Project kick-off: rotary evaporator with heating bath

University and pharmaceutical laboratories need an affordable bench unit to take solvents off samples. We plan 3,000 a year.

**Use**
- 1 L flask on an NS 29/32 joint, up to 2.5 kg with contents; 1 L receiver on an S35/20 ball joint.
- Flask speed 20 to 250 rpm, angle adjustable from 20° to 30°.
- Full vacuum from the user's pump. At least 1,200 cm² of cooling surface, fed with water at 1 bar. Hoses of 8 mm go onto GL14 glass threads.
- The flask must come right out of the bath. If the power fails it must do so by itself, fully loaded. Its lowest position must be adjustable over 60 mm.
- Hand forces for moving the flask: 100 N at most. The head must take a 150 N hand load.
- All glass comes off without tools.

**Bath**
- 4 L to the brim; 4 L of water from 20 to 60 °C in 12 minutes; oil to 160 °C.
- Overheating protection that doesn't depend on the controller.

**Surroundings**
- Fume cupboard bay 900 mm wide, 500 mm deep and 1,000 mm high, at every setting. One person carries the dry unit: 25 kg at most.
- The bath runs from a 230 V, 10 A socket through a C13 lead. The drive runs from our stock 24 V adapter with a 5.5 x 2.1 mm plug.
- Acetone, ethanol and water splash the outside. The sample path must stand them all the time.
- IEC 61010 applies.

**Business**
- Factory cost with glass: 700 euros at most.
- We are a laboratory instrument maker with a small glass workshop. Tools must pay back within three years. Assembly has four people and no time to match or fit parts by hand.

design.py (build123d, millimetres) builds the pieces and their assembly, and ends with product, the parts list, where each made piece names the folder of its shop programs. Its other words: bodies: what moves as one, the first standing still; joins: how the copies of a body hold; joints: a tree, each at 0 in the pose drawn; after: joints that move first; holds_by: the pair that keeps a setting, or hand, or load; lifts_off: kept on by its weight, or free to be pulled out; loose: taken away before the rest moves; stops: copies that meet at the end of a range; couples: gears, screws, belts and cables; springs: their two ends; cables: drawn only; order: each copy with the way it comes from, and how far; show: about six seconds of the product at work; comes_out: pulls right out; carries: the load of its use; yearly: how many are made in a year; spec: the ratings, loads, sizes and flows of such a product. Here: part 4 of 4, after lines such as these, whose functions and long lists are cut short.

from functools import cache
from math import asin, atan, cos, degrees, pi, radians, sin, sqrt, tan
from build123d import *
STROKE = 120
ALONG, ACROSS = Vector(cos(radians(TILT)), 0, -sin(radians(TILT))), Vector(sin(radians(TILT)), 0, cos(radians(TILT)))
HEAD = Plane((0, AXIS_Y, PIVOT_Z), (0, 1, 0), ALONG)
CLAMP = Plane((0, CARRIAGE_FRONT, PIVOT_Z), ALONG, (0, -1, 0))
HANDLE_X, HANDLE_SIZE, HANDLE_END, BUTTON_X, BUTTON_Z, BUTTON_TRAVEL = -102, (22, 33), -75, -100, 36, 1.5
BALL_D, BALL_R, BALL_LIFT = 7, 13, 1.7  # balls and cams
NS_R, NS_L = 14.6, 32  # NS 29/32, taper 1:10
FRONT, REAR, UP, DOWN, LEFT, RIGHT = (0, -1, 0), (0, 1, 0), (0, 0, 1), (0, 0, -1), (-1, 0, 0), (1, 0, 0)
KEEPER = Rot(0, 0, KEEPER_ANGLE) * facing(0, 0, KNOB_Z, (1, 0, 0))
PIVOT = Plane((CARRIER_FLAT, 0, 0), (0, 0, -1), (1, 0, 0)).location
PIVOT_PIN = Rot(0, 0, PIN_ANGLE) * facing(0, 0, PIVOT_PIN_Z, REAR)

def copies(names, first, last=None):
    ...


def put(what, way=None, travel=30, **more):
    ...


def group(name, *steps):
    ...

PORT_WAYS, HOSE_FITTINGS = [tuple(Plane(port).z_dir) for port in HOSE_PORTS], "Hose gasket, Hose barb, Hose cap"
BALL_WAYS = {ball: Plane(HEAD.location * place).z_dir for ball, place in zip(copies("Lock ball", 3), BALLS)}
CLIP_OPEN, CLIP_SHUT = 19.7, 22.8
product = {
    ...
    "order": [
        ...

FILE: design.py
        group("hub", put("Hub"), put("Hub sleeve", ALONG), put(["Hub sleeve-2"], -ALONG), put("Bearing, Bearing inner ring", -ALONG),
              put(["Bearing-2", "Bearing inner ring-2"], ALONG, 75), put("Wheel pin", REAR)),
        group("plate", put("Motor plate"), put("Motor, Motor shaft", -ALONG), put(copies("Motor screw", 2), ALONG), put("Belt pinion", ALONG),
              put("Pinion screw", REAR), put("Release switch, Release plunger", -ALONG), put("Housing post", -ALONG),
              put(["Plate screw-5", "Switch nut-1"], ALONG)),
        group("head", put("Carrier"), put("@hub", ALONG, 90), put("@plate", ALONG, 140), put(copies("Plate screw", 4), ALONG), put("Belt wheel", ALONG, 70),
              put("Belt", in_place="wound"), put("Pivot", REAR, 40), put(copies("Pivot screw", 2), REAR, 70),
              put("Tilt pin", Plane(HEAD.location * PIVOT * PIVOT_PIN).z_dir), put("Head housing", -ALONG, 110), put("Release button", ALONG),
              put("Head cover", ALONG, 70), put(copies("Cover screw", 5) + ["Post screw-1"], -ALONG, 100), put("Wave washer", ALONG, 45),
              *(put([ball], path=[tuple(way * 8), tuple(ALONG * 90)]) for ball, way in BALL_WAYS.items()),
              put("Lock ring", ALONG, 90), put("Circlip", ALONG, 80), put("Push nut", ALONG, 70),
              put("Flask clip", in_place="opened")),  # its ends are sprung apart and snap into the nut
        put("@head", FRONT, 50), put("Keeper screw", Plane(CLAMP.location * KEEPER).z_dir, 15), put("Tilt washer", ALONG),
        put("@back", REAR, 60), put(copies("Back screw", 4) + ["Stop screw-1"], REAR, 45),  # once the head's leads are plugged in from behind
        put("Bottle holder", REAR, 60), put(copies("Holder screw", 2), REAR),
        put("Vapour tube", ALONG, 210, aside={ball: tuple(way * BALL_LIFT) for ball, way in BALL_WAYS.items()}),  # through the nut, with the lock open
        group("knob", put("Tilt bolt"), put("Tilt knob", ALONG)), put("@knob", ALONG, 50),
        group("coils", put("Outer coil"), put("Inner coil", UP, 260), put("Coil header", RIGHT), put(["Coil header-2"], LEFT)),
        group("condenser", put("Condenser jacket"), put("@coils", UP, 270), put("Condenser dome", UP), put("Union nut", ALONG), put("Ring spring", ALONG)),
        group("seal", put("Vacuum seal"), put("Lip spring", ALONG)),
        put("@seal", -ALONG, 55), put("Flange O-ring", -ALONG, 50), put("@condenser", -ALONG, 60),
        put("Flask", path=[tuple(ALONG * (NS_L + 1.5)), tuple(ACROSS * 160)]),
        group("stopcock", put("Stopcock key"), put("Feed tube", ALONG), put("Drip washer", ALONG, 310)), put("@stopcock", -ALONG, 450),
        put("Vacuum elbow", UP, 40), put("Joint clip", RIGHT, 50), put("Receiver", DOWN, 20),
        group("fork", put("Lower fork"), put(["Fork stud-2"], DOWN), put("Fork spring", UP),
              group("lever", put("Upper fork"), put("Fork stud, Lock stud", UP, 35), put("Lock nut", DOWN)), put("@lever", UP), put("Fork rivet", REAR)),
        put("@fork", LEFT, 50), put("Trap bottle", UP, 60),
        *(put([copy], way, 36) for k, way in enumerate(PORT_WAYS, 1) for copy in copies(HOSE_FITTINGS, k, k))],
    "show": [{"move": {"clip": CLIP_SHUT, "release": BUTTON_TRAVEL}, "seconds": 0.5}, {"move": {"lift": STROKE}, "seconds": 1.2},
             {"move": {"lift": 0}, "seconds": 1.2}, {"move": {"release": 0}, "seconds": 0.2},
             {"move": {"speed": 180, "temperature": 180}, "seconds": 0.6}, {"light": True, "seconds": 0.2},
             {"move": {"motor": 4320}, "seconds": 2.5, "steady": True}],
}
